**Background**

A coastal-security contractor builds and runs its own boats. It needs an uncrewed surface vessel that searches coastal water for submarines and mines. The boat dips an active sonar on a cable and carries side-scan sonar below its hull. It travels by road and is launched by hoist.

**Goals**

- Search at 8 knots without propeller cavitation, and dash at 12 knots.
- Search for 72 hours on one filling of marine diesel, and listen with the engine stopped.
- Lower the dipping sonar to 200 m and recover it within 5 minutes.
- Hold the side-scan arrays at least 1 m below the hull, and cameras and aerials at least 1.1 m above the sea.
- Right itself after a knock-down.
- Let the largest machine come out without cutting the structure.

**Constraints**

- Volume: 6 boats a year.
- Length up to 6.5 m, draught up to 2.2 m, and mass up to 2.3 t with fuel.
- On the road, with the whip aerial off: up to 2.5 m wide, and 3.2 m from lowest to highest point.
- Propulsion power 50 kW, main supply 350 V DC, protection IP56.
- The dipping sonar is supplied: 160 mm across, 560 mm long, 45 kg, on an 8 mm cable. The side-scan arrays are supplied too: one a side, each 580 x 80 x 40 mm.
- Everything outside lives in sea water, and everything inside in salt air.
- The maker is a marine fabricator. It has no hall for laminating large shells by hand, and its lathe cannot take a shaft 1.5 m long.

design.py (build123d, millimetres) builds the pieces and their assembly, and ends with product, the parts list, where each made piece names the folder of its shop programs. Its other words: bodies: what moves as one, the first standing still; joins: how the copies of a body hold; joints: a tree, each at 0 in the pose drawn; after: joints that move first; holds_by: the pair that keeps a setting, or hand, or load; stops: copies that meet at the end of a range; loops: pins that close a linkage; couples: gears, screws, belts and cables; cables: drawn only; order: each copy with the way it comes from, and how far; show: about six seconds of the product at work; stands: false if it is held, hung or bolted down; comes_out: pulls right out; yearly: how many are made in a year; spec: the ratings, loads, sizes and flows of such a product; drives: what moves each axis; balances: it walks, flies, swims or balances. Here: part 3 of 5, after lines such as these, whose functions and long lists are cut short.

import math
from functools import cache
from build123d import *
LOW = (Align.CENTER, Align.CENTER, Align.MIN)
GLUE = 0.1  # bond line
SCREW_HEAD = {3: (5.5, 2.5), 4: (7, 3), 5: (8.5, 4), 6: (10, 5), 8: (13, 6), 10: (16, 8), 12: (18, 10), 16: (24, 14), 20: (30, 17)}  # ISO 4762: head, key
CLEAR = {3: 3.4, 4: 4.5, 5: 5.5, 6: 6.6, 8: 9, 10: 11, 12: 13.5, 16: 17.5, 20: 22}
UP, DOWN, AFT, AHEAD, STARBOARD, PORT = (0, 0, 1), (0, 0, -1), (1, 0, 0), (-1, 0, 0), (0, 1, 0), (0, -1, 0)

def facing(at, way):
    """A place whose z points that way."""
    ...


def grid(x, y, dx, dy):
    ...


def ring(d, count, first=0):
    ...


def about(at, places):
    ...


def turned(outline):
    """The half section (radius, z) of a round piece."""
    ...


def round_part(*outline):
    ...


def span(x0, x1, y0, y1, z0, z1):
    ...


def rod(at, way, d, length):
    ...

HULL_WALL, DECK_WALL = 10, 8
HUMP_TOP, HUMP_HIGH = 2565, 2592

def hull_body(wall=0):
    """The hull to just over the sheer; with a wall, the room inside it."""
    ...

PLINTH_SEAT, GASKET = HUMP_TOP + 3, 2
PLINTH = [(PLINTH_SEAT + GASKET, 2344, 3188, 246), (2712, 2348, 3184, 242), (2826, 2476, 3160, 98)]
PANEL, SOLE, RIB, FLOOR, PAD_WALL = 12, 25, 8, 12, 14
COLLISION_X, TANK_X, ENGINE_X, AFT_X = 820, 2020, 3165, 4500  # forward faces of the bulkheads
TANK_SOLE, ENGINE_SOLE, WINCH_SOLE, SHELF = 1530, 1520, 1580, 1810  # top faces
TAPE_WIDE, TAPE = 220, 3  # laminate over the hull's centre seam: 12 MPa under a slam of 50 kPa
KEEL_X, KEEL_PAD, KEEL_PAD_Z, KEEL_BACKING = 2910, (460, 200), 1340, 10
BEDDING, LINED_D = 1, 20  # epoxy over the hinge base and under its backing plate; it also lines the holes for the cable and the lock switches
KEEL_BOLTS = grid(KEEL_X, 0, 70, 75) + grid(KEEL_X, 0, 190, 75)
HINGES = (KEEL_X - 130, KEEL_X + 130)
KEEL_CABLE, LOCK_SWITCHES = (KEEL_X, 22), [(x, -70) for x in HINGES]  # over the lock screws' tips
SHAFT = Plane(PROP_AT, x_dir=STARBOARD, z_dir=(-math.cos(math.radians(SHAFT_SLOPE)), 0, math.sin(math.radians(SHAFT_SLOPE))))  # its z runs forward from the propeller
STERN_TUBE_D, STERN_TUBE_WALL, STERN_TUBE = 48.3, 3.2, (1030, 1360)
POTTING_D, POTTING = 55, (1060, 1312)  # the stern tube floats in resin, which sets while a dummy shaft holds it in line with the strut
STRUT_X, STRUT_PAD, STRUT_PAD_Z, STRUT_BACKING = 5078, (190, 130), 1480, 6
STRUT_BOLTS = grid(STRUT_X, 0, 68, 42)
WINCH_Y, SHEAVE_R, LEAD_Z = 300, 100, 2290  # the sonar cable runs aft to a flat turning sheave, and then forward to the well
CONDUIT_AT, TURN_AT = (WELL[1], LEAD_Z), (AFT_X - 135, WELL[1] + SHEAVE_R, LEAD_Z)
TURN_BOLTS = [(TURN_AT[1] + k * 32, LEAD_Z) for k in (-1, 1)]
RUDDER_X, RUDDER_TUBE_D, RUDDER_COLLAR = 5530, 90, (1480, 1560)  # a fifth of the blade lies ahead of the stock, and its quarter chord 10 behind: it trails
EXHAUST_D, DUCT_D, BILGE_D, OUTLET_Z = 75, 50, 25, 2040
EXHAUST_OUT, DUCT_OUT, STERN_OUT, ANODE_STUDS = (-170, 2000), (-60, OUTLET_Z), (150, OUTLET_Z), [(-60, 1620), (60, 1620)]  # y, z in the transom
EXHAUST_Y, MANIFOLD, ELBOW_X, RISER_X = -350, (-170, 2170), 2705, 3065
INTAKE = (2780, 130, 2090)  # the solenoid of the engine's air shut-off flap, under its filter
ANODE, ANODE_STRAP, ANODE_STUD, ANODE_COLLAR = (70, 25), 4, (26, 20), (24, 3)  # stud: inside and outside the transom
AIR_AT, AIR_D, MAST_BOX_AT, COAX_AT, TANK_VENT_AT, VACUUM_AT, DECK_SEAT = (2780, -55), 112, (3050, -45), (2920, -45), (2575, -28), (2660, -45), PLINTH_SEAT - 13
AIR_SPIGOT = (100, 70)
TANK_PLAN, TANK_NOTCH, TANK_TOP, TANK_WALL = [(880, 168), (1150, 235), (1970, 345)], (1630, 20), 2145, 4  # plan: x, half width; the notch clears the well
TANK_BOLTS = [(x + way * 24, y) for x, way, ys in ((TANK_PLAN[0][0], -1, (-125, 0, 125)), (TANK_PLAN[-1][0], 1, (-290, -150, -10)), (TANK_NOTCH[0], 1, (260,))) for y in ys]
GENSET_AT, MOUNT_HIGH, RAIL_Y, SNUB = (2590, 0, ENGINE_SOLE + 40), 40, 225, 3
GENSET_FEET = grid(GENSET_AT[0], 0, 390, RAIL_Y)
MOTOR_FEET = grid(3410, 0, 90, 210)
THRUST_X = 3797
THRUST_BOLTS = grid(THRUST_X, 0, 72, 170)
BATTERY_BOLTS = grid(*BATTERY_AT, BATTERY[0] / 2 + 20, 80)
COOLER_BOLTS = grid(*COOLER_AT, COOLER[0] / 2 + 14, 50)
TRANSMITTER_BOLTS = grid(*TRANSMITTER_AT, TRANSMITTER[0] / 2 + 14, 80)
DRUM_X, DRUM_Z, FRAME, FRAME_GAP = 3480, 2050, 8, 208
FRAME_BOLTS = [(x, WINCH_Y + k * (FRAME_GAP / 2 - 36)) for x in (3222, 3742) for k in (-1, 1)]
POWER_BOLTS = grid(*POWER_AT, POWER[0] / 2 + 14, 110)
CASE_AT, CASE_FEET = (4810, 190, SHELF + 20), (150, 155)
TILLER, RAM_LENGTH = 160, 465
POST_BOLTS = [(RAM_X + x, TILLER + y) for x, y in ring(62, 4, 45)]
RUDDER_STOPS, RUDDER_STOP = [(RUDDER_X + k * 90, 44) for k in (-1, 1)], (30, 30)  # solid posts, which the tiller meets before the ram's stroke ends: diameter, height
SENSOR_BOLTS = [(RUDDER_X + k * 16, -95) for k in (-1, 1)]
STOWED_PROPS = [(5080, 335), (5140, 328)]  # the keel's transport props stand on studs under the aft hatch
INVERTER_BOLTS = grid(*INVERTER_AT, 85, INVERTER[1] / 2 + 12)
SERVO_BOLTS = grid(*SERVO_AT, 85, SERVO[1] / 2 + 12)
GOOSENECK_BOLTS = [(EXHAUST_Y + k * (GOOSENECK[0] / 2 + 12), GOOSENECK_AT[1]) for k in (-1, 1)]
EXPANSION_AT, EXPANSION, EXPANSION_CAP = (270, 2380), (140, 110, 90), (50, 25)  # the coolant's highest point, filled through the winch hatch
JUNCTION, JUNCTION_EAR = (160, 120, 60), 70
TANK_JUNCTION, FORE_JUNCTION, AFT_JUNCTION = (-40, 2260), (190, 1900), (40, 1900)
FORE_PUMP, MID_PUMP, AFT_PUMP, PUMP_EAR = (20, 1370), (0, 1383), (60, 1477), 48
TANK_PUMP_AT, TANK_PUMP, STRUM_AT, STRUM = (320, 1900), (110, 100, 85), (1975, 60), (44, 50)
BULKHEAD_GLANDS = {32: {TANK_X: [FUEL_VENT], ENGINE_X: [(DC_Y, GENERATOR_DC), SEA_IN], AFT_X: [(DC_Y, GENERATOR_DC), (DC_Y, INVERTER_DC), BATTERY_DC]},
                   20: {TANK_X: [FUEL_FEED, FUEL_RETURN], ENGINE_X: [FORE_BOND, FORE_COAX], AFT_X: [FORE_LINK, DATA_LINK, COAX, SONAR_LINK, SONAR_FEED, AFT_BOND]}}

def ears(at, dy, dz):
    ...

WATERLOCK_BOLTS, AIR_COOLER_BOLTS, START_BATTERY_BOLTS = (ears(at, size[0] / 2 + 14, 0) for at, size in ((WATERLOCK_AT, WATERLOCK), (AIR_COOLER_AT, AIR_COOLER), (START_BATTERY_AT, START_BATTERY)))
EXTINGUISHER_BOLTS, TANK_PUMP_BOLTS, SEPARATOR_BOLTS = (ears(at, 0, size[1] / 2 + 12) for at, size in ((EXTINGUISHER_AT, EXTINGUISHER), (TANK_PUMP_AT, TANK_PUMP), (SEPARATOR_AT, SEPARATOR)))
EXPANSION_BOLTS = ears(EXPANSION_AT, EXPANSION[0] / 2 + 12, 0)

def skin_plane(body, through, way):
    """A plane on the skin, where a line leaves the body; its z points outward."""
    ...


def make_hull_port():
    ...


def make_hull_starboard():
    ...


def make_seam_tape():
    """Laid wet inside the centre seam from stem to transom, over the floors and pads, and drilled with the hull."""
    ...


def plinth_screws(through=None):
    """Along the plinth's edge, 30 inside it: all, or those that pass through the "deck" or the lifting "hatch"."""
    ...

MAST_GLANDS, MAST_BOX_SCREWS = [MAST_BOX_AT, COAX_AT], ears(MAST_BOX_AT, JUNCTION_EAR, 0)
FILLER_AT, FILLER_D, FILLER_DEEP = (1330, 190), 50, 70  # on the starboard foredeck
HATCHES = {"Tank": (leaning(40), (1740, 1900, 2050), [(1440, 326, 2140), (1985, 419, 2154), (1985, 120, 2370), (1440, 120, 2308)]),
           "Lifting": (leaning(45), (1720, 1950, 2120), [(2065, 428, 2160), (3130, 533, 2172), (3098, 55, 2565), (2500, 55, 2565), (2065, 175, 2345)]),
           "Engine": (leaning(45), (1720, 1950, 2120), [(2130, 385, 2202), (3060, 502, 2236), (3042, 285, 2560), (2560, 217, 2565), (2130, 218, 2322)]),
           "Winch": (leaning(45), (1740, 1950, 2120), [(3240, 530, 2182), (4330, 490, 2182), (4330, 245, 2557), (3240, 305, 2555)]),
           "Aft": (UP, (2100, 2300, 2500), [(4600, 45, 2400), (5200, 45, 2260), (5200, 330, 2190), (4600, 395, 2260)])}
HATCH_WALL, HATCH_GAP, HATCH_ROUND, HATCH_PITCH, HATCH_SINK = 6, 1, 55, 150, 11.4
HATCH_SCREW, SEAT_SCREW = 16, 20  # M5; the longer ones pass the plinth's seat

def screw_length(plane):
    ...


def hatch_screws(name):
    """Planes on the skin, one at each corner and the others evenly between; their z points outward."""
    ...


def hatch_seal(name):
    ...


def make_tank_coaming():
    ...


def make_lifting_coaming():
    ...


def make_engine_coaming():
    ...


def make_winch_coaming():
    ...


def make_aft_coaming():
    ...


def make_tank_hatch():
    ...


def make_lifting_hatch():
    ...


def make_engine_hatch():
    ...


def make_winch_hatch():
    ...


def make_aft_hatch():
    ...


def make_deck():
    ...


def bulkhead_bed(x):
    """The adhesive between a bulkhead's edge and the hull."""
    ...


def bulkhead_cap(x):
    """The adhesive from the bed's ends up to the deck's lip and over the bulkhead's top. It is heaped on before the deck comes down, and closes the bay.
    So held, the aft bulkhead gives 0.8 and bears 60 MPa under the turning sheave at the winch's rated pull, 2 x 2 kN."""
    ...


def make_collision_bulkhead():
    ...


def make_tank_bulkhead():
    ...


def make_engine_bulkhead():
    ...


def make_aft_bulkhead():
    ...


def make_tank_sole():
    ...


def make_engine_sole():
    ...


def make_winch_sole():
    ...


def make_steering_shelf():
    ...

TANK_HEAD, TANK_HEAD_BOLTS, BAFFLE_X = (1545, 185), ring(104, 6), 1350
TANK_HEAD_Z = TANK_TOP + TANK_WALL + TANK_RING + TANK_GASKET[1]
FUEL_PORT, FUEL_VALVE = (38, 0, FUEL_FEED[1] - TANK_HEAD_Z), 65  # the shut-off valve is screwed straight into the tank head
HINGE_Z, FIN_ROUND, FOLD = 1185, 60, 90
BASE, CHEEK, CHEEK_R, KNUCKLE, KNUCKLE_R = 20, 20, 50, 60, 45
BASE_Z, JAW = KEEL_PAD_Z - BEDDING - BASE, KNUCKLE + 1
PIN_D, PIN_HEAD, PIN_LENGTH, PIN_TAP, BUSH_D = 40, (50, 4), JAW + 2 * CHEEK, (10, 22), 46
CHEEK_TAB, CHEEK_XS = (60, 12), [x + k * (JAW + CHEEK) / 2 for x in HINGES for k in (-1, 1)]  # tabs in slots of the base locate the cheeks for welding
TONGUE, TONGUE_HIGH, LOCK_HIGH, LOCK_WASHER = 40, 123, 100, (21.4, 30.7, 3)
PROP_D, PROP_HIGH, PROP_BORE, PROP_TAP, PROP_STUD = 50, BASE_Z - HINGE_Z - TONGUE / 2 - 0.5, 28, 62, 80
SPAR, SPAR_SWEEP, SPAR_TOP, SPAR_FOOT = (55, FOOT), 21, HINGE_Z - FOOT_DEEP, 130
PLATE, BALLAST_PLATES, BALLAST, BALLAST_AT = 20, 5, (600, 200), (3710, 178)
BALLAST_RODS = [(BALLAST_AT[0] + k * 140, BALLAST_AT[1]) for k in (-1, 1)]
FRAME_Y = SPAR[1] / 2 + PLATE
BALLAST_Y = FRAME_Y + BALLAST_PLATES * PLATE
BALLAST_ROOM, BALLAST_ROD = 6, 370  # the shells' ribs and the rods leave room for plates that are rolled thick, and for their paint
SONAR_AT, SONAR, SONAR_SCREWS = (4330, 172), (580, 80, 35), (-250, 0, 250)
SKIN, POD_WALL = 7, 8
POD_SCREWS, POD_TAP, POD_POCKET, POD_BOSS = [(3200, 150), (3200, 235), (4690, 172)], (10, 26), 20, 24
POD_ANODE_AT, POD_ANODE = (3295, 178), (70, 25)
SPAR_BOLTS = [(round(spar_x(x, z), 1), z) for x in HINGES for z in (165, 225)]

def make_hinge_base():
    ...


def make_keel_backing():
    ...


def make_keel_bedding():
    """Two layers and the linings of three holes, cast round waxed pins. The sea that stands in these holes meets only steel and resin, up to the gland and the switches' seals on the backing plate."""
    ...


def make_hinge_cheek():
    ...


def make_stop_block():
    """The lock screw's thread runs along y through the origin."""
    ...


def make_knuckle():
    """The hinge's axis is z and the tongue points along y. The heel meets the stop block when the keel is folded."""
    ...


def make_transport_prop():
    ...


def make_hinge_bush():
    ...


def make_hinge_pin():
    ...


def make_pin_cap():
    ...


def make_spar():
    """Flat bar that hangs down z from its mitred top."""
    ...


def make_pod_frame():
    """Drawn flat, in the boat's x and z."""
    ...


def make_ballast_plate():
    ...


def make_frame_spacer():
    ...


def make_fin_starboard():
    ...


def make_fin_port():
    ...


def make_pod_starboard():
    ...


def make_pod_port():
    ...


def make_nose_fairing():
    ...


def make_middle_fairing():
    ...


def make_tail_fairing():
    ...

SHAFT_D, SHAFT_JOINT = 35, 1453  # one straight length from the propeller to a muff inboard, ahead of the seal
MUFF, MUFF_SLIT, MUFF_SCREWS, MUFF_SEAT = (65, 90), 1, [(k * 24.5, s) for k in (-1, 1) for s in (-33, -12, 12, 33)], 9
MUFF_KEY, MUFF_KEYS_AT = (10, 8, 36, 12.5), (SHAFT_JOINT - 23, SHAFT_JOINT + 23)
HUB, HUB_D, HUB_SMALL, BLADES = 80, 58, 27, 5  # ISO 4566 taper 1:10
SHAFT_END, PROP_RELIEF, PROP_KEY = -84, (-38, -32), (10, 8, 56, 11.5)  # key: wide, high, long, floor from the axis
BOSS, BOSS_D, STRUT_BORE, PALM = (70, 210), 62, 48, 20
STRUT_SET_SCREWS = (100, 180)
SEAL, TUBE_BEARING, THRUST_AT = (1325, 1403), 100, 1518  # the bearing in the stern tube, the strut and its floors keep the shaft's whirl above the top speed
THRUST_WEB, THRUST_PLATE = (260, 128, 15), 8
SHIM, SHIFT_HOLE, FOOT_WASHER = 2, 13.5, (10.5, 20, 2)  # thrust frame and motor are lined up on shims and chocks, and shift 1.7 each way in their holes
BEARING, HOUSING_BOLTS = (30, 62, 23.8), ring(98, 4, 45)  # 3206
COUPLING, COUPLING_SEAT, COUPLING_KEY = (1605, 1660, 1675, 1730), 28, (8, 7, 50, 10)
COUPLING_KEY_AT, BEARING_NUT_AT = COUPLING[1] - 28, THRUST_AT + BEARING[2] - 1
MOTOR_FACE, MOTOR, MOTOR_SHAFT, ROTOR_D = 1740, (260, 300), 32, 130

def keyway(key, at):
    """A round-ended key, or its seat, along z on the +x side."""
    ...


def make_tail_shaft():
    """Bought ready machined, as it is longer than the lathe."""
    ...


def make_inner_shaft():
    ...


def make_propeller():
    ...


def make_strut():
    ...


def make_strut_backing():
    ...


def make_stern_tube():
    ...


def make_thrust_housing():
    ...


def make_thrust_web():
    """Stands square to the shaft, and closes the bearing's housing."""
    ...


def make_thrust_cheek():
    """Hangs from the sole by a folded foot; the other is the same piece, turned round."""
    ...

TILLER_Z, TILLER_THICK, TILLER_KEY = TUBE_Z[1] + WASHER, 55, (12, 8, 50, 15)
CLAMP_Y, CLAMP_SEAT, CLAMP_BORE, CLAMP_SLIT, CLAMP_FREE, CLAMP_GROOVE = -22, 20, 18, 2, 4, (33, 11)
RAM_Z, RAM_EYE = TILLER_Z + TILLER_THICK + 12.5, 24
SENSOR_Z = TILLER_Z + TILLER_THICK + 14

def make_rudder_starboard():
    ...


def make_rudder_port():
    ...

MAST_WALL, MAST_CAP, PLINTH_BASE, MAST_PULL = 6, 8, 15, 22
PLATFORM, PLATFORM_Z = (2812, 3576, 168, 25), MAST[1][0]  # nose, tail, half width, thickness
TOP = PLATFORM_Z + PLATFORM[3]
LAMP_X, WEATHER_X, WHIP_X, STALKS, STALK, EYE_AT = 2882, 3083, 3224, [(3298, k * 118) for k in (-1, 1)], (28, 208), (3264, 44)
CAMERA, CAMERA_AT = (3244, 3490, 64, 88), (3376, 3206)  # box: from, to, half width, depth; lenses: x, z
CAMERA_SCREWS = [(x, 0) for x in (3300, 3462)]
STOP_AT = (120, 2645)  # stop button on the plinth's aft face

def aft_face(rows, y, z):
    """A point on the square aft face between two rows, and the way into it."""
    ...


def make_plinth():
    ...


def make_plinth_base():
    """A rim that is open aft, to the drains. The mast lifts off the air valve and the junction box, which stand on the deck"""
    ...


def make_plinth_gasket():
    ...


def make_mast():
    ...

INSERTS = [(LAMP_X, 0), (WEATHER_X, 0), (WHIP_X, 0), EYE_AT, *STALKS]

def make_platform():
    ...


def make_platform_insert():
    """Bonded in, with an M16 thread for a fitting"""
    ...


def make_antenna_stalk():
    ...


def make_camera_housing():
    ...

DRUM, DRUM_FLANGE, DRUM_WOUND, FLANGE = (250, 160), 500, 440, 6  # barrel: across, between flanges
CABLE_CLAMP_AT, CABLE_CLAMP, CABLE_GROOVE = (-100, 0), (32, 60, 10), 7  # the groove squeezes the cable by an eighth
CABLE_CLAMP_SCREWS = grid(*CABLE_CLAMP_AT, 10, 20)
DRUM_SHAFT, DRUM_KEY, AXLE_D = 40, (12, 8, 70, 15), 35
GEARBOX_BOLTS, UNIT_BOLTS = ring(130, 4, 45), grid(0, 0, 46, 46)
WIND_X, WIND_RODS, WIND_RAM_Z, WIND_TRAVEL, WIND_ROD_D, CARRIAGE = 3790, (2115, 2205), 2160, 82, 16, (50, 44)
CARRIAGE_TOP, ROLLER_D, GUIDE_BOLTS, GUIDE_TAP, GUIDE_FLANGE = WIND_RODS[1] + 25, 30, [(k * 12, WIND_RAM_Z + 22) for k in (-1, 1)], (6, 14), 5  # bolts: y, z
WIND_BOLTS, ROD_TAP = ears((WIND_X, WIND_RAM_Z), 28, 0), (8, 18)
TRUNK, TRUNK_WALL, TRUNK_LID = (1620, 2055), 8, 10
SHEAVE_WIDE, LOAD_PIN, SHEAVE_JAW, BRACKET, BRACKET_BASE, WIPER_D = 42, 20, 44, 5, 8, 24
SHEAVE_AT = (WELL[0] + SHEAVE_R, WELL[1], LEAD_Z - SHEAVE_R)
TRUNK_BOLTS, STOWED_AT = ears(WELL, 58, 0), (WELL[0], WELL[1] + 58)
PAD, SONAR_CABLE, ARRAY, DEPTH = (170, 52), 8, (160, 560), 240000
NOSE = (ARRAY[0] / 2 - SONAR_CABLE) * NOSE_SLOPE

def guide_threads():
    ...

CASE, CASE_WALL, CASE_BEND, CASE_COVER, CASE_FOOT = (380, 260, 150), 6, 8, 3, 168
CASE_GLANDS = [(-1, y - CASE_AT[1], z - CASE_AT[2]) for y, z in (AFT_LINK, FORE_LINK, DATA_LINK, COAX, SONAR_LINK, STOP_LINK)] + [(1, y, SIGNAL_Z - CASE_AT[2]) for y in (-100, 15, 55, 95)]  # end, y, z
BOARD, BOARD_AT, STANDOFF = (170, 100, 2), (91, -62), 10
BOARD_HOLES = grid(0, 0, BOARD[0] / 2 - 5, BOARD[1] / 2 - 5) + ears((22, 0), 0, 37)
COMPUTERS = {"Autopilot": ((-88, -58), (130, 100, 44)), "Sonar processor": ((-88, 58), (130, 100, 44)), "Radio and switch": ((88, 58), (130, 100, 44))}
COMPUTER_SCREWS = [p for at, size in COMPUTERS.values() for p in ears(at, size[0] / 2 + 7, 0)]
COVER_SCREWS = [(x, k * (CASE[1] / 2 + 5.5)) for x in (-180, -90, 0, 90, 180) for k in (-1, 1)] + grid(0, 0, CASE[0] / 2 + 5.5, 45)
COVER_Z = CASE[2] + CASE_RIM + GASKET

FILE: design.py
# ---------------------------------------------------------------- bought parts
@cache
def make_screw(d, length):
    head, key = SCREW_HEAD[d]
    with BuildPart() as screw:
        revolve(turned([(0, -length), (0.45 * d, -length), (d / 2, 0.05 * d - length), (d / 2, 0), (head / 2, 0), (head / 2, 0.9 * d), (head / 2 - 0.1 * d, d), (0, d)]), Axis.Z)
        with BuildSketch(Plane.XY.offset(d)):
            RegularPolygon(key / 2, 6, major_radius=False)
        extrude(amount=-d / 2, mode=Mode.SUBTRACT)
    return screw.part


def nut(d, flats, high):
    with BuildPart() as piece:
        with BuildSketch():
            RegularPolygon(flats / 2, 6, major_radius=False)
        extrude(amount=high)
        revolve(turned([(d / 2, 0), (flats / 2, 0), (0.58 * flats, 0.06 * flats), (0.58 * flats, high - 0.06 * flats), (flats / 2, high), (d / 2, high)]), Axis.Z, mode=Mode.INTERSECT)
    return piece.part


def lock_nut(d, flats, high, total):
    """ISO 7040, with its nylon ring."""
    with BuildPart() as piece:
        add(nut(d, flats, high))
        add(round_part((d / 2, high), (0.47 * flats, high), (0.4 * flats, total), (d / 2, total)))
    return piece.part


def make_hatch_screw(length):
    """ISO 10642 M5"""
    with BuildPart() as screw:
        revolve(turned([(0, -length), (2, -length), (2.5, 0.5 - length), (2.5, -3.1), (5.6, 0), (0, 0)]), Axis.Z)
        with BuildSketch():
            RegularPolygon(1.5, 6, major_radius=False)
        extrude(amount=-2, mode=Mode.SUBTRACT)
    return screw.part


def sleeve(bore, outside, length):
    return round_part((bore / 2, 0), (outside / 2, 0), (outside / 2, length), (bore / 2, length))


def stepped(*steps, bore=0):
    """A round part from (diameter, from z, to z)."""
    return round_part((bore / 2, steps[0][1]), *((d / 2, z) for d, *ends in steps for z in ends), (bore / 2, steps[-1][2]))


def hexagon_part(flats, high, *steps, bore=0):
    """A hexagon on z = 0, with round steps above and below it."""
    with BuildPart() as piece:
        with BuildSketch():
            RegularPolygon(flats / 2, 6, major_radius=False)
        extrude(amount=high)
        add([rod((0, 0, z0), UP, d, z1 - z0) for d, z0, z1 in steps])
        if bore:
            Hole(bore / 2)
    return piece.part


def set_screw(d):
    """8 long."""
    with BuildPart() as screw:
        revolve(turned([(0, -8), (d / 2 - 1, -8), (d / 2, -7), (d / 2, 0), (0, 0)]), Axis.Z)
        with BuildSketch():
            RegularPolygon(d / 4, 6, major_radius=False)
        extrude(amount=-3, mode=Mode.SUBTRACT)
    return screw.part


def make_standoff():
    with BuildPart() as standoff:
        add(hexagon_part(5.5, STANDOFF, (3, -4, 0)))
        add(rod((0, 0, STANDOFF), DOWN, 3, 7), mode=Mode.SUBTRACT)
    return standoff.part


def rubber_mount(d, across, high, stud):
    with BuildPart() as mount:
        revolve(turned([(0, -stud), (d / 2, -stud), (d / 2, 0), (across / 2, 0), (across / 2, 3), (0.45 * across, high / 2), (across / 2, high - 3), (across / 2, high), (d / 2, high), (d / 2, high - 1.5 * d), (0, high - 1.5 * d)]), Axis.Z)
    return mount.part


def make_engine_mount():
    """Its core floats in rubber inside a steel cup, whose rim and lip stop it."""
    cup, core, rim = 38, 20, MOUNT_HIGH - SNUB
    return round_part((0, -25), (5, -25), (5, 0), (cup, 0), (cup, rim - 4), (cup - 4, rim), (core + SNUB, rim), (core + SNUB, rim - 6), (core, rim - 6), (core, MOUNT_HIGH), (5, MOUNT_HIGH), (5, MOUNT_HIGH - 15), (0, MOUNT_HIGH - 15))


def housed(size, bolts, d, ear, fins=0):
    """A sealed unit that stands on z = 0, with a foot under each bolt."""
    length, width, high = size
    with BuildPart() as unit:
        Box(length, width, high, align=LOW)
        fillet(unit.edges().filter_by(Axis.Z), min(12, width / 10))
        chamfer(unit.edges().group_by(Axis.Z)[-1], 3)
        if fins:
            with BuildSketch(Plane.XY.offset(high)):
                with GridLocations(1, 0.7 * width / fins, 1, fins):
                    Rectangle(0.6 * length, 0.35 * width / fins)
            extrude(amount=-4, mode=Mode.SUBTRACT)
        with BuildSketch():
            with Locations(bolts):
                RectangleRounded(4.2 * d, 4.2 * d, d / 2)
                Circle(CLEAR[d] / 2, mode=Mode.SUBTRACT)
        extrude(amount=ear)
    return unit.part


def make_genset():
    """Stands on its rails; the crankshaft lies 230 above them."""
    crank = 230
    with BuildPart() as genset:
        add([span(-430, 430, y - 30, y + 30, 0, 20) for y in (-RAIL_Y, RAIL_Y)] + [span(x - 40, x + 40, -RAIL_Y, RAIL_Y, 0, 60) for x in (-280, 280)])
        for box, radius in (((-380, 60, -130, 130, -40, 130), 25), ((-410, 120, -160, 160, 120, 480), 20), ((-390, 100, -120, 120, 470, 600), 12), ((-370, 80, -85, 85, 590, 665), 30), ((280, 470, -130, 130, 380, 510), 10)):
            block = span(*box)
            add(block.fillet(radius, block.edges().filter_by(Axis.X)))
        add([rod((x, 0, crank), AFT, d, length) for x, d, length in ((-450, 170, 45), (115, 400, 105), (215, 360, 275))])
        add([rod((x, 0, crank), AFT, 376, 10) for x in range(240, 480, 30)])
        add([rod((-450, y, z), AFT, d, length) for y, z, d, length in ((0, 430, 110, 45), (100, 130, 80, 60), (-150, 430, 110, 130))])
        elbow, high = ELBOW_X - GENSET_AT[0], MANIFOLD[1] - GENSET_AT[2]
        add(rod((-360, MANIFOLD[0], high), AFT, 120, 535))
        add([rod((elbow, MANIFOLD[0], high), PORT, 90, MANIFOLD[0] - EXHAUST_Y + 48), rod((elbow, EXHAUST_Y, high), DOWN, EXHAUST_D, 120)])
        add([span(x - 18, x + 18, -150, -110, 520, 600) for x in range(-310, 60, 110)])
        add([rod((INTAKE[0] - GENSET_AT[0], 0, 400), UP, 150, 280), rod((INTAKE[0] - GENSET_AT[0], 0, INTAKE[2] - GENSET_AT[2]), STARBOARD, 50, INTAKE[1])])
        add([rod((-60, 185, 220), AFT, 100, 190), rod((-330, 185, 330), UP, 80, 140), span(-240, -40, 150, 200, 360, 470)])
        add([rod((*at, 0), UP, CLEAR[10], 20) for at in about(GENSET_AT, GENSET_FEET)], mode=Mode.SUBTRACT)
    return genset.part


def make_motor():
    """Drawn in place, as its feet stand level and its axis slopes."""
    d, length = MOTOR
    on_axis = lambda s, across, long: rod(SHAFT.offset(MOTOR_FACE + s).origin, SHAFT.z_dir, across, long)
    z = WINCH_SOLE + MOUNT_HIGH
    with BuildPart() as motor:
        add([on_axis(0, d - 50, 20), on_axis(16, d, 20), on_axis(30, d - 16, length - 70), on_axis(length - 46, d, 20), on_axis(length - 30, d - 70, 30)])
        add([span(x - 32, x + 32, -244, 244, z, z + 20) for x in sorted({x for x, _ in MOTOR_FEET})])
        add(span(3310, 3420, -70, 70, z, z + 125))
        add([on_axis(0, MOTOR_SHAFT + 0.2, length - 40), on_axis(39, ROTOR_D + 2, 192)], mode=Mode.SUBTRACT)
        add([rod((*at, z), UP, SHIFT_HOLE, 20) for at in MOTOR_FEET], mode=Mode.SUBTRACT)
    return motor.part


def keyed_shaft(key, at, *steps):
    with BuildPart() as shaft:
        add(stepped(*steps))
        add(keyway(key, at))
    return shaft.part


MOTOR_KEY = (10, 8, 45, 11)


def make_coupling():
    first, shaft_end, motor_end, last = COUPLING
    with BuildPart() as coupling:
        add(stepped((66, first, first + 36), (80, first + 36, shaft_end), (76, shaft_end, motor_end), (80, motor_end, last - 36), (66, last - 36, last)))
        for d, a, b, (wide, high, _, floor) in ((COUPLING_SEAT, first, shaft_end, COUPLING_KEY), (MOTOR_SHAFT, motor_end, last, MOTOR_KEY)):
            add([rod((0, 0, a), UP, d, b - a), span(0, floor + high + 0.3, -wide / 2, wide / 2, a, b)], mode=Mode.SUBTRACT)
    return coupling.part


def muff_half(way):
    """Way 1 has the keyway and the screws' heads, and -1 their threads."""
    d, length = MUFF
    wide, high, _, floor = MUFF_KEY
    with BuildPart() as half:
        Cylinder(d / 2, length)
        Hole(SHAFT_D / 2)
        add(span(*sorted((way * MUFF_SLIT, way * d)), -d, d, -length, length), mode=Mode.INTERSECT)
        add([rod((-d / 2, *at), AFT, CLEAR[6] if way > 0 else 6, d) for at in MUFF_SCREWS], mode=Mode.SUBTRACT)
        if way > 0:
            add([rod((MUFF_SEAT, *at), AFT, 11, d) for at in MUFF_SCREWS] + [span(0, floor + high + 0.3, -wide / 2, wide / 2, -length, length)], mode=Mode.SUBTRACT)
    return half.part


def make_shaft_seal():
    length = SEAL[1] - SEAL[0]
    grip = STERN_TUBE[1] - SEAL[0]
    return round_part((STERN_TUBE_D / 2, 0), (30, 0), (30, 8), (31.5, 8), (31.5, 30), (30, 30), (30, grip + 10), (27, grip + 25), (27, length), (SHAFT_D / 2, length), (SHAFT_D / 2, grip), (STERN_TUBE_D / 2, grip))


def fluted_bearing(seat, length, flute):
    with BuildPart() as bearing:
        add(sleeve(SHAFT_D + 0.15, seat - 0.1, length))
        with PolarLocations(SHAFT_D / 2, 8):
            Hole(flute)
    return bearing.part


def make_ram():
    """From its rear eye along x."""
    with BuildPart() as ram:
        add([rod((0, 0, -RAM_EYE / 2), UP, 36, RAM_EYE), span(0, 50, -14, 14, -RAM_EYE / 2, RAM_EYE / 2)])
        gears = span(46, 110, -34, 34, -32, 104)
        add(gears.fillet(20, gears.edges().filter_by(Axis.X)))
        add([rod((100, 0, 0), AFT, 56, RAM_LENGTH - 225), rod((100, 0, 68), AFT, 66, 150)])
        add([rod((60, 0, 0), AFT, 22.1, 290), rod((0, 0, -20), UP, 16.1, 40)], mode=Mode.SUBTRACT)
    return ram.part


def make_ram_rod():
    with BuildPart() as ram_rod:
        add([rod((0, 0, -RAM_EYE / 2), UP, 36, RAM_EYE), rod((-10, 0, 0), AHEAD, 22, 296)])
        Hole(16.1 / 2)
    return ram_rod.part


def make_shoulder_screw():
    with BuildPart() as screw:
        add(stepped((12, -18, 0), (16, 0, RAM_EYE + 1), (24, RAM_EYE + 1, RAM_EYE + 12)))
        with BuildSketch(Plane.XY.offset(RAM_EYE + 12)):
            RegularPolygon(4, 6, major_radius=False)
        extrude(amount=-6, mode=Mode.SUBTRACT)
    return screw.part


def make_angle_sensor():
    with BuildPart() as sensor:
        Cylinder(24, 22, align=LOW)
        add([rod((x, 0, 22), DOWN, 4, 10) for x in (-16, 16)], mode=Mode.SUBTRACT)
    return sensor.part


def make_winch_gearmotor():
    """Its flange lies on z = 0 and its body behind it."""
    with BuildPart() as unit:
        add(stepped((100, -410, -370), (126, -370, -170), (140, -170, -150), (112, -150, -20), (156, -20, 0), (100, 0, FRAME)))
        add(span(40, 84, -22, 22, -350, -300))
        add([rod((0, 0, FRAME), DOWN, DRUM_SHAFT + 0.1, 100)] + [rod((*at, 0), DOWN, 10, 16) for at in GEARBOX_BOLTS], mode=Mode.SUBTRACT)
    return unit.part


UNIT_FLANGE, INSERT_RIM, GRUB_Z, GRUB_WAYS = 16, 46.1, 39.2, [(x, y, 0) for x, y in ring(2, 3, -30)[::2]]  # UCF207


def make_bearing_unit():
    with BuildPart() as unit:
        with BuildSketch():
            RectangleRounded(117, 117, 14)
        extrude(amount=UNIT_FLANGE)
        Cylinder(45, 34, align=LOW)
        Hole(INSERT_RIM / 2 + 0.05)
        with Locations(UNIT_BOLTS):
            Hole(7)
    return unit.part


def make_bearing_insert():
    with BuildPart() as insert:
        add(stepped((INSERT_RIM, 1.5, 44.4), bore=AXLE_D))
        add([rod((0, 0, GRUB_Z), way, 8, INSERT_RIM) for way in GRUB_WAYS], mode=Mode.SUBTRACT)
    return insert.part


def make_slip_ring():
    with BuildPart() as unit:
        with BuildSketch():
            RectangleRounded(117, 117, 14)
            with Locations(UNIT_BOLTS):
                Circle(7, mode=Mode.SUBTRACT)
        extrude(amount=6)
        Cylinder(50, 85, align=LOW)
        add([rod((0, 0, 0), UP, 92, 34), rod((0, 0, 0), UP, 30.1, 78)], mode=Mode.SUBTRACT)
    return unit.part

def make_wind_ram():
    with BuildPart() as ram:
        with BuildSketch():
            SlotOverall(76, 40)
            with Locations((-28, 0), (28, 0)):
                Circle(CLEAR[6] / 2, mode=Mode.SUBTRACT)
        extrude(amount=8)
        add([rod((0, 0, 0), UP, 40, 220), span(-24, 24, -24, 24, 210, 290)])
        add(rod((0, 0, 0), UP, 20.1, 205), mode=Mode.SUBTRACT)
    return ram.part


def make_roller_guide():
    """Two flat and two upright rollers in a frame; it sits on the carriage, and its origin is the carriage's."""
    long, wide = CARRIAGE
    low, eye, off = CARRIAGE_TOP - WIND_RAM_Z, LEAD_Z - WIND_RAM_Z, (ROLLER_D + SONAR_CABLE) / 2 + 1
    with BuildPart() as guide:
        add(span(-33, 33, -42, 42, eye - 42, eye + 42))
        add(span(-33, 33, -37, 37, eye - 37, eye + 37), mode=Mode.SUBTRACT)
        add([span(-long / 2, long / 2, -wide / 2, wide / 2, low, eye - 42), span(long / 2, long / 2 + GUIDE_FLANGE, -wide / 2, wide / 2, GUIDE_BOLTS[0][1] - WIND_RAM_Z - 10, eye - 42)])
        add([roller for k in (-1, 1) for roller in (rod((-16, -40, eye + k * off), STARBOARD, ROLLER_D, 80), rod((16, k * off, eye - 40), UP, ROLLER_D, 80))])
        add([rod(at, AFT, CLEAR[6], GUIDE_FLANGE) for at, *_ in guide_threads()], mode=Mode.SUBTRACT)
    return guide.part


def make_array():
    """Transmitter rings and folded receiver staves; it hangs from its top at z = 0."""
    d, length = ARRAY
    rings = [step for k in range(5) for step in ((d, -500 + 60 * k, -452 + 60 * k), (d - 20, -452 + 60 * k, -440 + 60 * k))]
    with BuildPart() as array:
        add(round_part((0, -length), (30, -length), (d / 2 - 10, 30 - length), (d / 2, 50 - length), *((w / 2, z) for w, *ends in rings for z in ends), (d / 2, -200), (d / 2, -NOSE), (SONAR_CABLE, 0), (0, 0)))
        with Locations((0, 0, -125)):
            with PolarLocations(d / 2, 12):
                Box(12, 8, 130, mode=Mode.SUBTRACT)
    return array.part


def make_side_scan():
    length, high, thick = SONAR
    with BuildPart() as array:
        Box(length, high, thick, align=LOW)
        with Locations([(x, 0, thick) for x in (-180, -70, 70, 180)]):
            Box(96, high - 16, 5, align=LOW)
        with Locations([(x, 0) for x in SONAR_SCREWS]):
            Hole(CLEAR[8] / 2)
    return array.part


def make_pod_electronics():
    with BuildPart() as unit:
        Box(SONAR[0] - 40, SPAR[1], SONAR[1])
        add([rod((x, k * SPAR[1] / 2, 0), (0, -k, 0), 8, 20) for x in SONAR_SCREWS for k in (-1, 1)], mode=Mode.SUBTRACT)
    return unit.part


def make_seacock():
    with BuildPart() as cock:
        add(hexagon_part(44, 26, (52, 26, 70), (40, 70, 100), (90, 100, 190)))
        add([rod((0, 0, 56), AHEAD, 24, 44), span(-94, -40, -28, 28, 30, 96)])
        add(rod((0, 0, 0), UP, 33, 30), mode=Mode.SUBTRACT)
    return cock.part


def make_bilge_pump():
    with BuildPart() as pump:
        add(housed((80, 60, 12), ears((0, 0), PUMP_EAR, 0), 5, 6))
        add(rod((0, -30, 46), STARBOARD, 72, 100))
    return pump.part


def make_tank_head():
    with BuildPart() as head:
        add(stepped((16, -570, -20), (66, -20, 0), (124, 0, 6), (76, 6, 50), (60, 50, 70)))
        add([rod((*at, 0), UP, CLEAR[5], 6) for at in TANK_HEAD_BOLTS] + [rod(FUEL_PORT, AHEAD, 16, 14)], mode=Mode.SUBTRACT)
    return head.part


def make_tank_vent():
    """Its ball floats up when the plinth floods, and rolls onto its seat in a knock-down; the mouths lie 800 above the sea."""
    with BuildPart() as vent:
        add(hexagon_part(30, 8, (16, -45, -13), (20, -13, 0), (24, 8, 90), (56, 90, 150)))
        add([rod((0, 0, -45), UP, 12, 189), rod((0, 0, 96), UP, 50, 48), *(rod((0, 0, 120), (x, y, 0), 16, 30) for x, y in ring(2, 3))], mode=Mode.SUBTRACT)
    return vent.part


def make_filler():
    """A flush deck filler whose hose leaves its body sideways; its sealed cap has a key slot."""
    with BuildPart() as filler:
        add(stepped((FILLER_D - 0.2, -FILLER_DEEP, 0), (76, 0, 3), (56, 3, 4)))
        add([rod((0, 0, 3 - FILLER_DEEP), UP, 40, FILLER_DEEP - 13), span(-16, 16, -2, 2, 0, 4)], mode=Mode.SUBTRACT)
    return filler.part


def make_air_valve():
    """Its ball floats up and shuts the spigot when the mast goes under. The engine draws its air through the bay, so at 1.5 kPa of suction the vacuum switch drops its intake flap and fuel valve;
    the bay reaches 3.5 kPa at most, and a bleed hole beside the seat frees the ball."""
    d, length = AIR_SPIGOT
    with BuildPart() as valve:
        add(stepped((d, -length, 0), (AIR_D + 28, 0, 2), (d, 2, 40), (130, 40, 130)))
        add([rod((0, 0, -length), UP, d - 4, length + 124), rod((0, 0, 25), AFT, 6, d), *(rod((0, 0, 85), (x, y, 0), 44, 70) for x, y in ring(2, 6))], mode=Mode.SUBTRACT)
    return valve.part


def make_anode():
    """It sits on the collars of two studs that stay in the transom, and is changed from outside."""
    (first, _), (last, _) = ANODE_STUDS
    wide, high = ANODE
    with BuildPart() as anode:
        with BuildSketch():
            SlotOverall(last - first + 80, wide)
        extrude(amount=high)
        chamfer(anode.edges().group_by(Axis.Z)[-1], 8)
        with Locations([(k * (last - first) / 2, 0, high) for k in (-1, 1)]):
            CounterBoreHole(CLEAR[8] / 2, 14, high - ANODE_STRAP)
    return anode.part


def make_pod_anode():
    d, high = POD_ANODE
    return round_part((0, -16), (4, -16), (4, 0), (d / 2, 0), (d / 2, high - 8), (d / 2 - 8, high), (0, high))


def make_lamp():
    return round_part((0, -20), (8, -20), (8, 0), (53, 0), (53, 76), (48, 82), (0, 84))


def make_weather_sensor():
    return round_part((0, -20), (8, -20), (8, 0), (14, 0), (14, 172), (20, 188), (36, 198), (36, 226), (27, 228), (27, 240), (36, 242), (36, 286), (30, 294), (0, 296))


def make_whip():
    """1,200 long."""
    return round_part((0, -20), (8, -20), (8, 0), (27, 0), (27, 24), (24, 30), (21, 1190), (12, 1200), (0, 1200))


def make_satellite_antenna():
    return round_part((0, 18), (8, 18), (8, 0), (40, 0), (64, 10), (66, 20), (58, 30), (30, 37), (0, 38))


def make_bow_camera():
    with BuildPart() as camera:
        with BuildSketch():
            with Locations((-22, 16)):
                SlotOverall(104, 52)
        extrude(amount=20)
        add([rod((0, 0, 0), DOWN, 16, 20), rod((-10, 20, 10), UP, 26, 30), rod((-46, 20, 62), AFT, 62, 62)])
    return camera.part


def make_lens(barrel=0):
    """A domed window; with a barrel, the camera behind it."""
    return round_part(*([(0, -barrel), (24, -barrel), (24, 0)] if barrel else [(0, 0)]), (30, 0), (30, 3), (22, 7), (10, 9), (0, 9.5))


# ---------------------------------------------------------------- where the pieces stand
def on_shaft(s):
    return SHAFT.offset(s).location


def on_rotor(s):
    """Turned by one blade, which brings the keys up."""
    return on_shaft(s) * Rot(0, 0, -360 / BLADES)


def on_bulkhead(x, at, way=1, off=0):
    """On a bulkhead's aft face (way 1) or its forward face (way -1), upright."""
    return Plane((x + PANEL * (way > 0) + way * off, *at), x_dir=(0, way, 0), z_dir=(way, 0, 0)).location


def upright(y):
    """For a piece that is drawn flat in x and z; it reaches to port from y."""
    return Plane.XZ.offset(-y).location


def standing(places, z):
    return [Pos(x, y, z) for x, y in places]


def across(places, y, way):
    return [facing((x, y, z), way) for x, z in places]


def on_drum(y, way=STARBOARD):
    return facing((DRUM_X, WINCH_Y + y, DRUM_Z), way)


PINS = [facing((x - k * PIN_LENGTH / 2, 0, HINGE_Z), (k, 0, 0)) for x, k in zip(HINGES, (1, -1))]
KNUCKLES = [facing((x - KNUCKLE / 2, 0, HINGE_Z), AFT) for x in HINGES]
CASE_PLACE = Pos(*CASE_AT)
BOARD_SPOTS = [(BOARD_AT[0] + x, BOARD_AT[1] + y) for x, y in BOARD_HOLES]
FRAME_IN, FRAME_OUT = WINCH_Y - FRAME_GAP / 2 - FRAME, WINCH_Y + FRAME_GAP / 2 + FRAME
DRUM_END = DRUM[1] / 2 + FLANGE
TILLER_TOP, EAR, SMALL_EAR = TILLER_Z + TILLER_THICK, 8, 6
GRUBS = [on_drum(FRAME_OUT - WINCH_Y) * facing(Vector(way) * (AXLE_D / 2 + 7.97) + Vector(0, 0, GRUB_Z), way) for way in GRUB_WAYS]
LIFTING_SCREWS, SEAT_SCREWS = ([plane for plane in hatch_screws("Lifting") if screw_length(plane) == length] for length in (HATCH_SCREW, SEAT_SCREW))
HATCH_SCREWS = [plane for name in HATCHES if name != "Lifting" for plane in hatch_screws(name)]
STRUM_PLACE = (-skin_plane(hull_body(HULL_WALL + TAPE), (*STRUM_AT, TANK_SOLE), DOWN)).offset(0.27)
KEEL_INSIDE, STRUT_INSIDE = KEEL_PAD_Z + PAD_WALL + TAPE + BEDDING + KEEL_BACKING, STRUT_PAD_Z + PAD_WALL + TAPE + STRUT_BACKING
LOCK_PLACES, SWITCH_TIP = across([(x, HINGE_Z + LOCK_HIGH) for x in HINGES], TONGUE / 2, STARBOARD), HINGE_Z + LOCK_HIGH + 12.5
SWITCH_SEAL = (12.2, 19, 1.5)
SWITCH_SEAT = KEEL_INSIDE + SWITCH_SEAL[2]
FEET = standing(THRUST_BOLTS, WINCH_SOLE + SHIM + THRUST_PLATE) + standing(MOTOR_FEET, WINCH_SOLE + MOUNT_HIGH + 20)
HEAD_SHEAVE, TURNING_SHEAVE = Pos(*SHEAVE_AT) * upright(0), Pos(*TURN_AT) * Rot(180, 0, 0)
SHEAVE_CHEEKS = (-SHEAVE_JAW / 2 - BRACKET, SHEAVE_JAW / 2)
CARRIAGE_PLACE = Pos(WIND_X, WINCH_Y, WIND_RAM_Z)
# Places of the glands, by thread and by what they pass
GLANDS = {size: {x: [on_bulkhead(x, at) for at in places] for x, places in glands.items()} for size, glands in BULKHEAD_GLANDS.items()}
GLANDS[20].update(keel=[Pos(*KEEL_CABLE, KEEL_INSIDE)], deck=[facing((*at, DECK_SEAT), DOWN) for at in MAST_GLANDS],
                  **{name: [CASE_PLACE * facing((k * CASE[0] / 2, y, z), (k, 0, 0)) for k, y, z in CASE_GLANDS if k == end] for name, end in (("case fore", -1), ("case aft", 1))})
STOP_BUTTON = facing(*aft_face(PLINTH[:2], *STOP_AT))
JUNCTIONS = {"tank": (TANK_X, TANK_JUNCTION), "fore": (ENGINE_X, FORE_JUNCTION), "aft": (AFT_X, AFT_JUNCTION)}
PUMPS = {"fore": (TANK_X, FORE_PUMP, 1), "mid": (ENGINE_X, MID_PUMP, 1), "aft": (AFT_X, AFT_PUMP, 1)}
about_drum = lambda places: [(DRUM_X + x, DRUM_Z + z) for x, z in places]
# Size, length and places of the socket screws, by what they hold
# All are A4-80 stainless. They go in with thread locker, as does the angle sensor's magnet, and with sealant where they pass the skin; only the keel's two lock screws are greased, and are drawn tight on wedge-lock washers.
SCREWS = {
    "keel": (16, 50, standing(KEEL_BOLTS, KEEL_INSIDE)),
    "lock": (20, 100, [p * Pos(0, 0, LOCK_WASHER[2]) for p in LOCK_PLACES]),
    "fore pin": (10, 20, [PINS[0] * Pos(0, 0, PIN_LENGTH + 3)]),
    "aft pin": (10, 20, [PINS[1] * Pos(0, 0, PIN_LENGTH + 3)]),
    "spars": (12, 130, across(SPAR_BOLTS, FRAME_Y, STARBOARD)),
    "pod": (10, 140, across(POD_SCREWS, FRAME_Y + POD_WALL, STARBOARD)),
    "port sonar": (8, 70, across([(SONAR_AT[0] + x, SONAR_AT[1]) for x in SONAR_SCREWS], -FRAME_Y - SONAR[2], PORT)),
    "starboard sonar": (8, 70, across([(SONAR_AT[0] + x, SONAR_AT[1]) for x in SONAR_SCREWS], FRAME_Y + SONAR[2], STARBOARD)),
    "strut": (12, 40, standing(STRUT_BOLTS, STRUT_INSIDE)),
    "muff": (6, 25, [on_rotor(SHAFT_JOINT) * facing((MUFF_SEAT, *at), AFT) for at in MUFF_SCREWS]),
    "thrust frame": (10, 35, [p * Pos(0, 0, FOOT_WASHER[2]) for p in FEET[:4]]),
    "thrust housing": (8, 25, [on_shaft(THRUST_AT + 12) * Pos(*p) for p in HOUSING_BOLTS]),
    "motor": (10, 80, [p * Pos(0, 0, FOOT_WASHER[2]) for p in FEET[4:]]),
    "genset": (10, 30, standing(GENSET_FEET, GENSET_AT[2] + 20)),
    "tank": (10, 25, standing(TANK_BOLTS, TANK_SOLE + TANK_WALL)),
    "tank head": (5, 16, [Pos(*TANK_HEAD) * p for p in standing(TANK_HEAD_BOLTS, TANK_HEAD_Z + 6)]),
    "battery": (10, 30, standing(BATTERY_BOLTS, WINCH_SOLE + EAR)),
    "cooler": (8, 25, standing(COOLER_BOLTS, WINCH_SOLE + EAR)),
    "power": (8, 25, standing(POWER_BOLTS, SHELF + EAR)),
    "transmitter": (8, 25, standing(TRANSMITTER_BOLTS, WINCH_SOLE + EAR)),
    "silencer": (8, 25, standing(WATERLOCK_BOLTS, ENGINE_SOLE + EAR)),
    "air cooler": (8, 25, standing(AIR_COOLER_BOLTS, ENGINE_SOLE + EAR)),
    "start battery": (8, 25, standing(START_BATTERY_BOLTS, ENGINE_SOLE + EAR)),
    "tank pump": (6, 20, [on_bulkhead(TANK_X, p, -1, EAR) for p in TANK_PUMP_BOLTS]),
    "separator": (6, 20, [on_bulkhead(TANK_X, p, 1, EAR) for p in SEPARATOR_BOLTS]),
    "gooseneck": (6, 20, [on_bulkhead(ENGINE_X, p, -1, EAR) for p in GOOSENECK_BOLTS]),
    "extinguisher": (6, 20, [on_bulkhead(ENGINE_X, p, -1, EAR) for p in EXTINGUISHER_BOLTS]),
    "inverter": (6, 20, [on_bulkhead(ENGINE_X, p, 1, EAR) for p in INVERTER_BOLTS]),
    "servo": (6, 20, [on_bulkhead(AFT_X, p, -1, EAR) for p in SERVO_BOLTS]),
    "expansion tank": (6, 20, [on_bulkhead(ENGINE_X, p, 1, EAR) for p in EXPANSION_BOLTS]),
    **{f"{name} junction": (5, 16, [on_bulkhead(x, p, -1, SMALL_EAR) for p in ears(at, 0, JUNCTION_EAR)]) for name, (x, at) in JUNCTIONS.items()},
    "mast junction": (5, 16, standing(MAST_BOX_SCREWS, PLINTH_SEAT + SMALL_EAR)),
    **{f"{name} pump": (5, 16, [on_bulkhead(x, p, way, SMALL_EAR) for p in ears(at, PUMP_EAR, 0)]) for name, (x, at, way) in PUMPS.items()},
    "frames": (10, 30, standing(FRAME_BOLTS, WINCH_SOLE + FRAME)),
    "gearbox": (10, 20, across(about_drum(GEARBOX_BOLTS), FRAME_IN + FRAME, STARBOARD)),
    "drum bearing": (12, 40, across(about_drum(UNIT_BOLTS), FRAME_OUT + UNIT_FLANGE + 6, STARBOARD)),
    "cable clamp": (5, 16, across(about_drum(CABLE_CLAMP_SCREWS), WINCH_Y + DRUM_END + CABLE_CLAMP[2], STARBOARD)),
    "rods in": (8, 20, across([(WIND_X, z) for z in WIND_RODS], FRAME_IN, PORT)),
    "rods out": (8, 20, across([(WIND_X, z) for z in WIND_RODS], FRAME_OUT, STARBOARD)),
    "wind ram": (6, 16, across(WIND_BOLTS, FRAME_IN - 8, PORT)),
    "roller guide": (6, 16, [facing((WIND_X + CARRIAGE[0] / 2 + GUIDE_FLANGE, WINCH_Y + y, z), AFT) for y, z in GUIDE_BOLTS]),
    "turning base": (12, 45, [on_bulkhead(AFT_X, p, -1, BRACKET_BASE) for p in TURN_BOLTS]),
    "trunk": (8, 40, standing(TRUNK_BOLTS, TRUNK[1] + BRACKET_BASE)),
    "post": (8, 30, standing(POST_BOLTS, SHELF + 10)),
    "rudder stops": (12, 55, standing(RUDDER_STOPS, SHELF + RUDDER_STOP[1])),
    "tiller": (10, 50, [facing((RUDDER_X - CLAMP_SEAT, CLAMP_Y, TILLER_Z + TILLER_THICK / 2), AHEAD)]),
    "sensor bracket": (8, 20, standing(SENSOR_BOLTS, SHELF + 3)),
    "sensor": (4, 10, standing(ears((RUDDER_X, 0), 16, 0), SENSOR_Z + 25)),
    "case": (8, 16, [CASE_PLACE * p for p in standing(grid(0, 0, *CASE_FEET), CASE_WALL)]),
    "cover": (4, 12, [CASE_PLACE * p for p in standing(COVER_SCREWS, COVER_Z + CASE_COVER)]),
    "computers": (4, 10, [CASE_PLACE * p for p in standing(COMPUTER_SCREWS, CASE_WALL + 4)]),
    "board": (3, 6, [CASE_PLACE * p for p in standing(BOARD_SPOTS, CASE_WALL + STANDOFF + BOARD[2])]),
    "plinth": (6, 30, [facing((x, y, DECK_SEAT), DOWN) for x, y in plinth_screws("deck")]),
    "plinth on hatch": (6, 25, [facing((x, y, HUMP_TOP - HATCH_WALL), DOWN) for x, y in plinth_screws("hatch")]),
    "camera": (6, 90, [facing((x, y, PLATFORM_Z - CAMERA[3] + 18), DOWN) for x, y in CAMERA_SCREWS])}


def screws(d, length):
    return [place * make_screw(d, length) for size, long, places in SCREWS.values() if (size, long) == (d, length) for place in places]


def copies(piece, places):
    return [place * piece for place in places]


def outlet(d, tail):
    """A through-hull with a tail for a hose of that bore; z points out of the boat."""
    return stepped((tail, -50, -20), (d - 0.2, -20, 0), (d + 16, 0, 3), bore=tail - 4)


def make_expansion_tank():
    """It hangs on a bulkhead, with its cap on top."""
    _, high, deep = EXPANSION
    with BuildPart() as tank:
        add(housed(EXPANSION, about(EXPANSION_AT, EXPANSION_BOLTS), 6, EAR))
        with BuildSketch(Plane(facing((0, high / 2, deep / 2), (0, 1, 0)))):
            Circle(EXPANSION_CAP[0] / 2)
        extrude(amount=EXPANSION_CAP[1])
    return tank.part


def computer(name):
    at, size = COMPUTERS[name]
    return CASE_PLACE * Pos(*at, CASE_WALL) * housed(size, ears((0, 0), size[0] / 2 + 7, 0), 4, 4, 6)


if __name__ == "__main__":
    assembly = Compound(children=[
        Location() * make_hull_port(),  # Hull port-1
        Location() * make_hull_starboard(),  # Hull starboard-1
        Location() * make_seam_tape(),  # Seam tape-1
        Location() * make_deck(),  # Deck-1
        Location() * make_tank_coaming(),  # Tank coaming-1
        Location() * make_lifting_coaming(),  # Lifting coaming-1
        Location() * make_engine_coaming(),  # Engine coaming-1
        Location() * make_winch_coaming(),  # Winch coaming-1
        Location() * make_aft_coaming(),  # Aft coaming-1
        Location() * make_tank_hatch(),  # Tank hatch-1
        Location() * make_lifting_hatch(),  # Lifting hatch-1
        Location() * make_engine_hatch(),  # Engine hatch-1
        Location() * make_winch_hatch(),  # Winch hatch-1
        Location() * make_aft_hatch(),  # Aft hatch-1
        Location() * hatch_seal("Tank"),  # Tank hatch seal-1
        Location() * hatch_seal("Lifting"),  # Lifting hatch seal-1
        Location() * hatch_seal("Engine"),  # Engine hatch seal-1
        Location() * hatch_seal("Winch"),  # Winch hatch seal-1
        Location() * hatch_seal("Aft"),  # Aft hatch seal-1
        *copies(make_hatch_screw(HATCH_SCREW), [plane.offset(-0.1).location for plane in HATCH_SCREWS + LIFTING_SCREWS]),  # Hatch screw
        *copies(make_hatch_screw(SEAT_SCREW), [plane.offset(-0.1).location for plane in SEAT_SCREWS]),  # Seat screw
        Plane.YZ.offset(COLLISION_X).location * make_collision_bulkhead(),  # Collision bulkhead-1
        Plane.YZ.offset(TANK_X).location * make_tank_bulkhead(),  # Tank bulkhead-1
        Plane.YZ.offset(ENGINE_X).location * make_engine_bulkhead(),  # Engine bulkhead-1
        Plane.YZ.offset(AFT_X).location * make_aft_bulkhead(),  # Aft bulkhead-1
        Location() * bulkhead_bed(COLLISION_X),  # Collision bulkhead bed-1
        Location() * bulkhead_bed(TANK_X),  # Tank bulkhead bed-1
        Location() * bulkhead_bed(ENGINE_X),  # Engine bulkhead bed-1
        Location() * bulkhead_bed(AFT_X),  # Aft bulkhead bed-1
        Location() * bulkhead_cap(COLLISION_X),  # Collision bulkhead cap-1
        Location() * bulkhead_cap(TANK_X),  # Tank bulkhead cap-1
        Location() * bulkhead_cap(ENGINE_X),  # Engine bulkhead cap-1
        Location() * bulkhead_cap(AFT_X),  # Aft bulkhead cap-1
        Pos(0, 0, TANK_SOLE - SOLE) * make_tank_sole(),  # Tank sole-1
        Pos(0, 0, ENGINE_SOLE - SOLE) * make_engine_sole(),  # Engine sole-1
        Pos(0, 0, WINCH_SOLE - SOLE) * make_winch_sole(),  # Winch sole-1
        Pos(0, 0, SHELF - SOLE) * make_steering_shelf(),  # Steering shelf-1

        Pos(0, 0, PLINTH_SEAT) * make_plinth_gasket(),  # Plinth gasket-1
        Pos(0, 0, PLINTH[0][0]) * make_plinth_base(),  # Plinth base-1
        Location() * make_plinth(),  # Plinth-1
        Location() * make_mast(),  # Mast-1
        Pos(0, 0, PLATFORM_Z) * make_platform(),  # Platform-1
        *copies(make_platform_insert(), standing(INSERTS, PLATFORM_Z)),  # Platform insert
        Pos(LAMP_X, 0, TOP) * make_lamp(),  # Lamp-1
        Pos(WEATHER_X, 0, TOP) * make_weather_sensor(),  # Weather sensor-1
        Pos(WHIP_X, 0, TOP) * make_whip(),  # Whip-1
        *copies(make_antenna_stalk(), standing(STALKS, TOP)),  # Antenna stalk
        *copies(make_satellite_antenna(), standing(STALKS, TOP + STALK[1])),  # Satellite antenna
        Pos(*EYE_AT, TOP) * make_bow_camera(),  # Bow camera-1
        facing((EYE_AT[0] - 46, EYE_AT[1] + 20, TOP + 62), AHEAD) * make_lens(),  # Bow camera window-1
        Location() * make_camera_housing(),  # Camera housing-1
        *copies(make_lens(56), [facing((CAMERA_AT[0], k * (CAMERA[2] + 20), CAMERA_AT[1]), (0, k, 0)) for k in (-1, 1)]),  # Side camera
        STOP_BUTTON * stepped((40, -34, -20), (28, -20, 0), (22, 0, 16), (19, 16, 50)),  # Stop button-1
        STOP_BUTTON * Pos(0, 0, MAST_WALL + 0.05) * hexagon_part(28, 6, bore=22),  # Stop button nut-1

        Pos(KEEL_X, 0, BASE_Z) * make_hinge_base(),  # Hinge base-1
        Pos(KEEL_X, 0, KEEL_INSIDE - KEEL_BACKING) * make_keel_backing(),  # Keel backing-1
        Location() * make_keel_bedding(),  # Keel bedding-1
        *copies(make_hinge_cheek(), [facing((x - CHEEK / 2, 0, HINGE_Z), AFT) for x in CHEEK_XS]),  # Hinge cheek
        *copies(make_stop_block(), [Pos(x, -TONGUE / 2, HINGE_Z + LOCK_HIGH) for x in HINGES]),  # Stop block
        *copies(make_knuckle(), KNUCKLES),  # Knuckle
        *copies(make_hinge_bush(), KNUCKLES),  # Hinge bush
        *copies(make_hinge_pin(), PINS),  # Hinge pin
        *copies(make_pin_cap(), [p * Pos(0, 0, PIN_LENGTH) for p in PINS]),  # Pin cap
        *copies(make_spar(), [Pos(x, 0, SPAR_TOP) * Rot(0, -SPAR_SWEEP, 0) for x in HINGES]),  # Spar
        *copies(make_pod_frame(), [upright(-SPAR[1] / 2), upright(FRAME_Y)]),  # Pod frame
        *copies(make_frame_spacer(), across(BALLAST_RODS, -SPAR[1] / 2, STARBOARD)),  # Frame spacer
        *copies(make_ballast_plate(), [facing((BALLAST_AT[0], k * (FRAME_Y + n * PLATE), BALLAST_AT[1]), (0, k, 0)) for k in (-1, 1) for n in range(BALLAST_PLATES)]),  # Ballast plate
        *copies(stepped((16, -BALLAST_ROD, 0)), across(BALLAST_RODS, BALLAST_ROD / 2, STARBOARD)),  # Ballast rod
        *copies(lock_nut(16, 24, 14.8, 19.6), across(BALLAST_RODS, -BALLAST_Y, PORT) + across(BALLAST_RODS, BALLAST_Y, STARBOARD)),  # Nut M16
        *copies(lock_nut(12, 18, 10.8, 14.4), across(SPAR_BOLTS, -FRAME_Y, PORT)),  # Nut M12
        Pos(SONAR_AT[0], 0, SONAR_AT[1]) * make_pod_electronics(),  # Pod electronics-1
        *copies(make_side_scan(), across([SONAR_AT], -FRAME_Y, PORT) + across([SONAR_AT], FRAME_Y, STARBOARD)),  # Side-scan array
        *copies(make_pod_anode(), across([POD_ANODE_AT], -FRAME_Y, PORT) + across([POD_ANODE_AT], FRAME_Y, STARBOARD)),  # Pod anode
        Location() * make_pod_port(),  # Pod port-1
        Location() * make_pod_starboard(),  # Pod starboard-1
        Location() * make_fin_port(),  # Fin port-1
        Location() * make_fin_starboard(),  # Fin starboard-1
        Location() * make_nose_fairing(),  # Nose fairing-1
        Location() * make_middle_fairing(),  # Middle fairing-1
        Location() * make_tail_fairing(),  # Tail fairing-1
        *copies(sleeve(*LOCK_WASHER), LOCK_PLACES),  # Lock washer
        *copies(hexagon_part(17, 4, (12, SWITCH_TIP - SWITCH_SEAT, 20)), standing(LOCK_SWITCHES, SWITCH_SEAT)),  # Lock switch
        *copies(sleeve(*SWITCH_SEAL), standing(LOCK_SWITCHES, KEEL_INSIDE)),  # Switch seal

        *copies(make_transport_prop(), standing(STOWED_PROPS, SHELF)),  # Transport prop
        *copies(stepped((20, -PROP_STUD, 0)), standing(STOWED_PROPS, SHELF - SOLE + PROP_STUD)),  # Prop stud

        on_rotor(0) * make_propeller(),  # Propeller-1
        on_rotor(0) * make_tail_shaft(),  # Tail shaft-1
        on_rotor(0) * make_inner_shaft(),  # Inner shaft-1
        on_rotor(0) * keyway(PROP_KEY, 0),  # Propeller key-1
        on_rotor(0) * keyway(COUPLING_KEY, COUPLING_KEY_AT),  # Coupling key-1
        *copies(keyway(MUFF_KEY, 0), map(on_rotor, MUFF_KEYS_AT)),  # Muff key
        on_rotor(SHAFT_JOINT) * muff_half(-1),  # Muff-1
        on_rotor(SHAFT_JOINT) * muff_half(1),  # Muff cap-1
        on_shaft(-HUB / 2 - 4) * sleeve(25, 44, 4),  # Propeller washer-1
        on_shaft(-HUB / 2 - 16) * nut(24, 36, 12),  # Thin nut-1
        on_shaft(-HUB / 2 - 37.5) * nut(24, 36, 21.5),  # Propeller nut-1
        Location() * make_strut(),  # Strut-1
        Pos(STRUT_X, 0, STRUT_INSIDE - STRUT_BACKING) * make_strut_backing(),  # Strut backing-1
        on_shaft(BOSS[0]) * fluted_bearing(STRUT_BORE, BOSS[1] - BOSS[0], 2),  # Strut bearing-1
        *copies(set_screw(6), [facing(SHAFT.offset(s).origin + Vector(0, STRUT_BORE / 2 + 7.95, 0), STARBOARD) for s in STRUT_SET_SCREWS]),  # Set screw
        on_shaft(STERN_TUBE[0]) * make_stern_tube(),  # Stern tube-1
        on_shaft(POTTING[0]) * sleeve(STERN_TUBE_D + GLUE, POTTING_D - GLUE, POTTING[1] - POTTING[0]),  # Tube potting-1
        on_shaft(STERN_TUBE[0]) * fluted_bearing(STERN_TUBE_D - 2 * STERN_TUBE_WALL, TUBE_BEARING, 1.5),  # Tube bearing-1
        on_shaft(SEAL[0]) * make_shaft_seal(),  # Shaft seal-1
        on_shaft(THRUST_AT - THRUST_WEB[2]) * make_thrust_web(),  # Thrust web-1
        *copies(make_thrust_cheek(), [Pos(THRUST_X, 0, 0) * Rot(0, 0, a) for a in (0, 180)]),  # Thrust cheek
        on_shaft(THRUST_AT) * make_thrust_housing(),  # Thrust housing-1
        on_shaft(THRUST_AT) * sleeve(46.2, BEARING[1], BEARING[2]),  # Thrust bearing outer-1
        on_shaft(THRUST_AT) * sleeve(BEARING[0], 46, BEARING[2]),  # Thrust bearing inner-1
        on_shaft(THRUST_AT + BEARING[2]) * sleeve(BEARING[0], 45, 7),  # Bearing nut-1
        on_rotor(0) * make_coupling(),  # Coupling-1
        Location() * make_motor(),  # Motor-1
        on_rotor(0) * keyed_shaft(MOTOR_KEY, COUPLING[2] + 28, (MOTOR_SHAFT, COUPLING[2], MOTOR_FACE + 40), (ROTOR_D, MOTOR_FACE + 40, MOTOR_FACE + 230), (MOTOR_SHAFT, MOTOR_FACE + 230, MOTOR_FACE + MOTOR[1] - 40.2)),  # Motor rotor-1
        *copies(sleeve(CLEAR[10], 30, SHIM), standing(THRUST_BOLTS, WINCH_SOLE)),  # Shim
        *copies(stepped((60, 0, 14), (42, 14, 24), (60, 24, MOUNT_HIGH), bore=17), standing(MOTOR_FEET, WINCH_SOLE)),  # Motor chock
        *copies(sleeve(*FOOT_WASHER), FEET),  # Foot washer
        *copies(make_engine_mount(), standing(GENSET_FEET, ENGINE_SOLE)),  # Engine mount

        Location() * make_rudder_port(),  # Rudder port-1
        Location() * make_rudder_starboard(),  # Rudder starboard-1
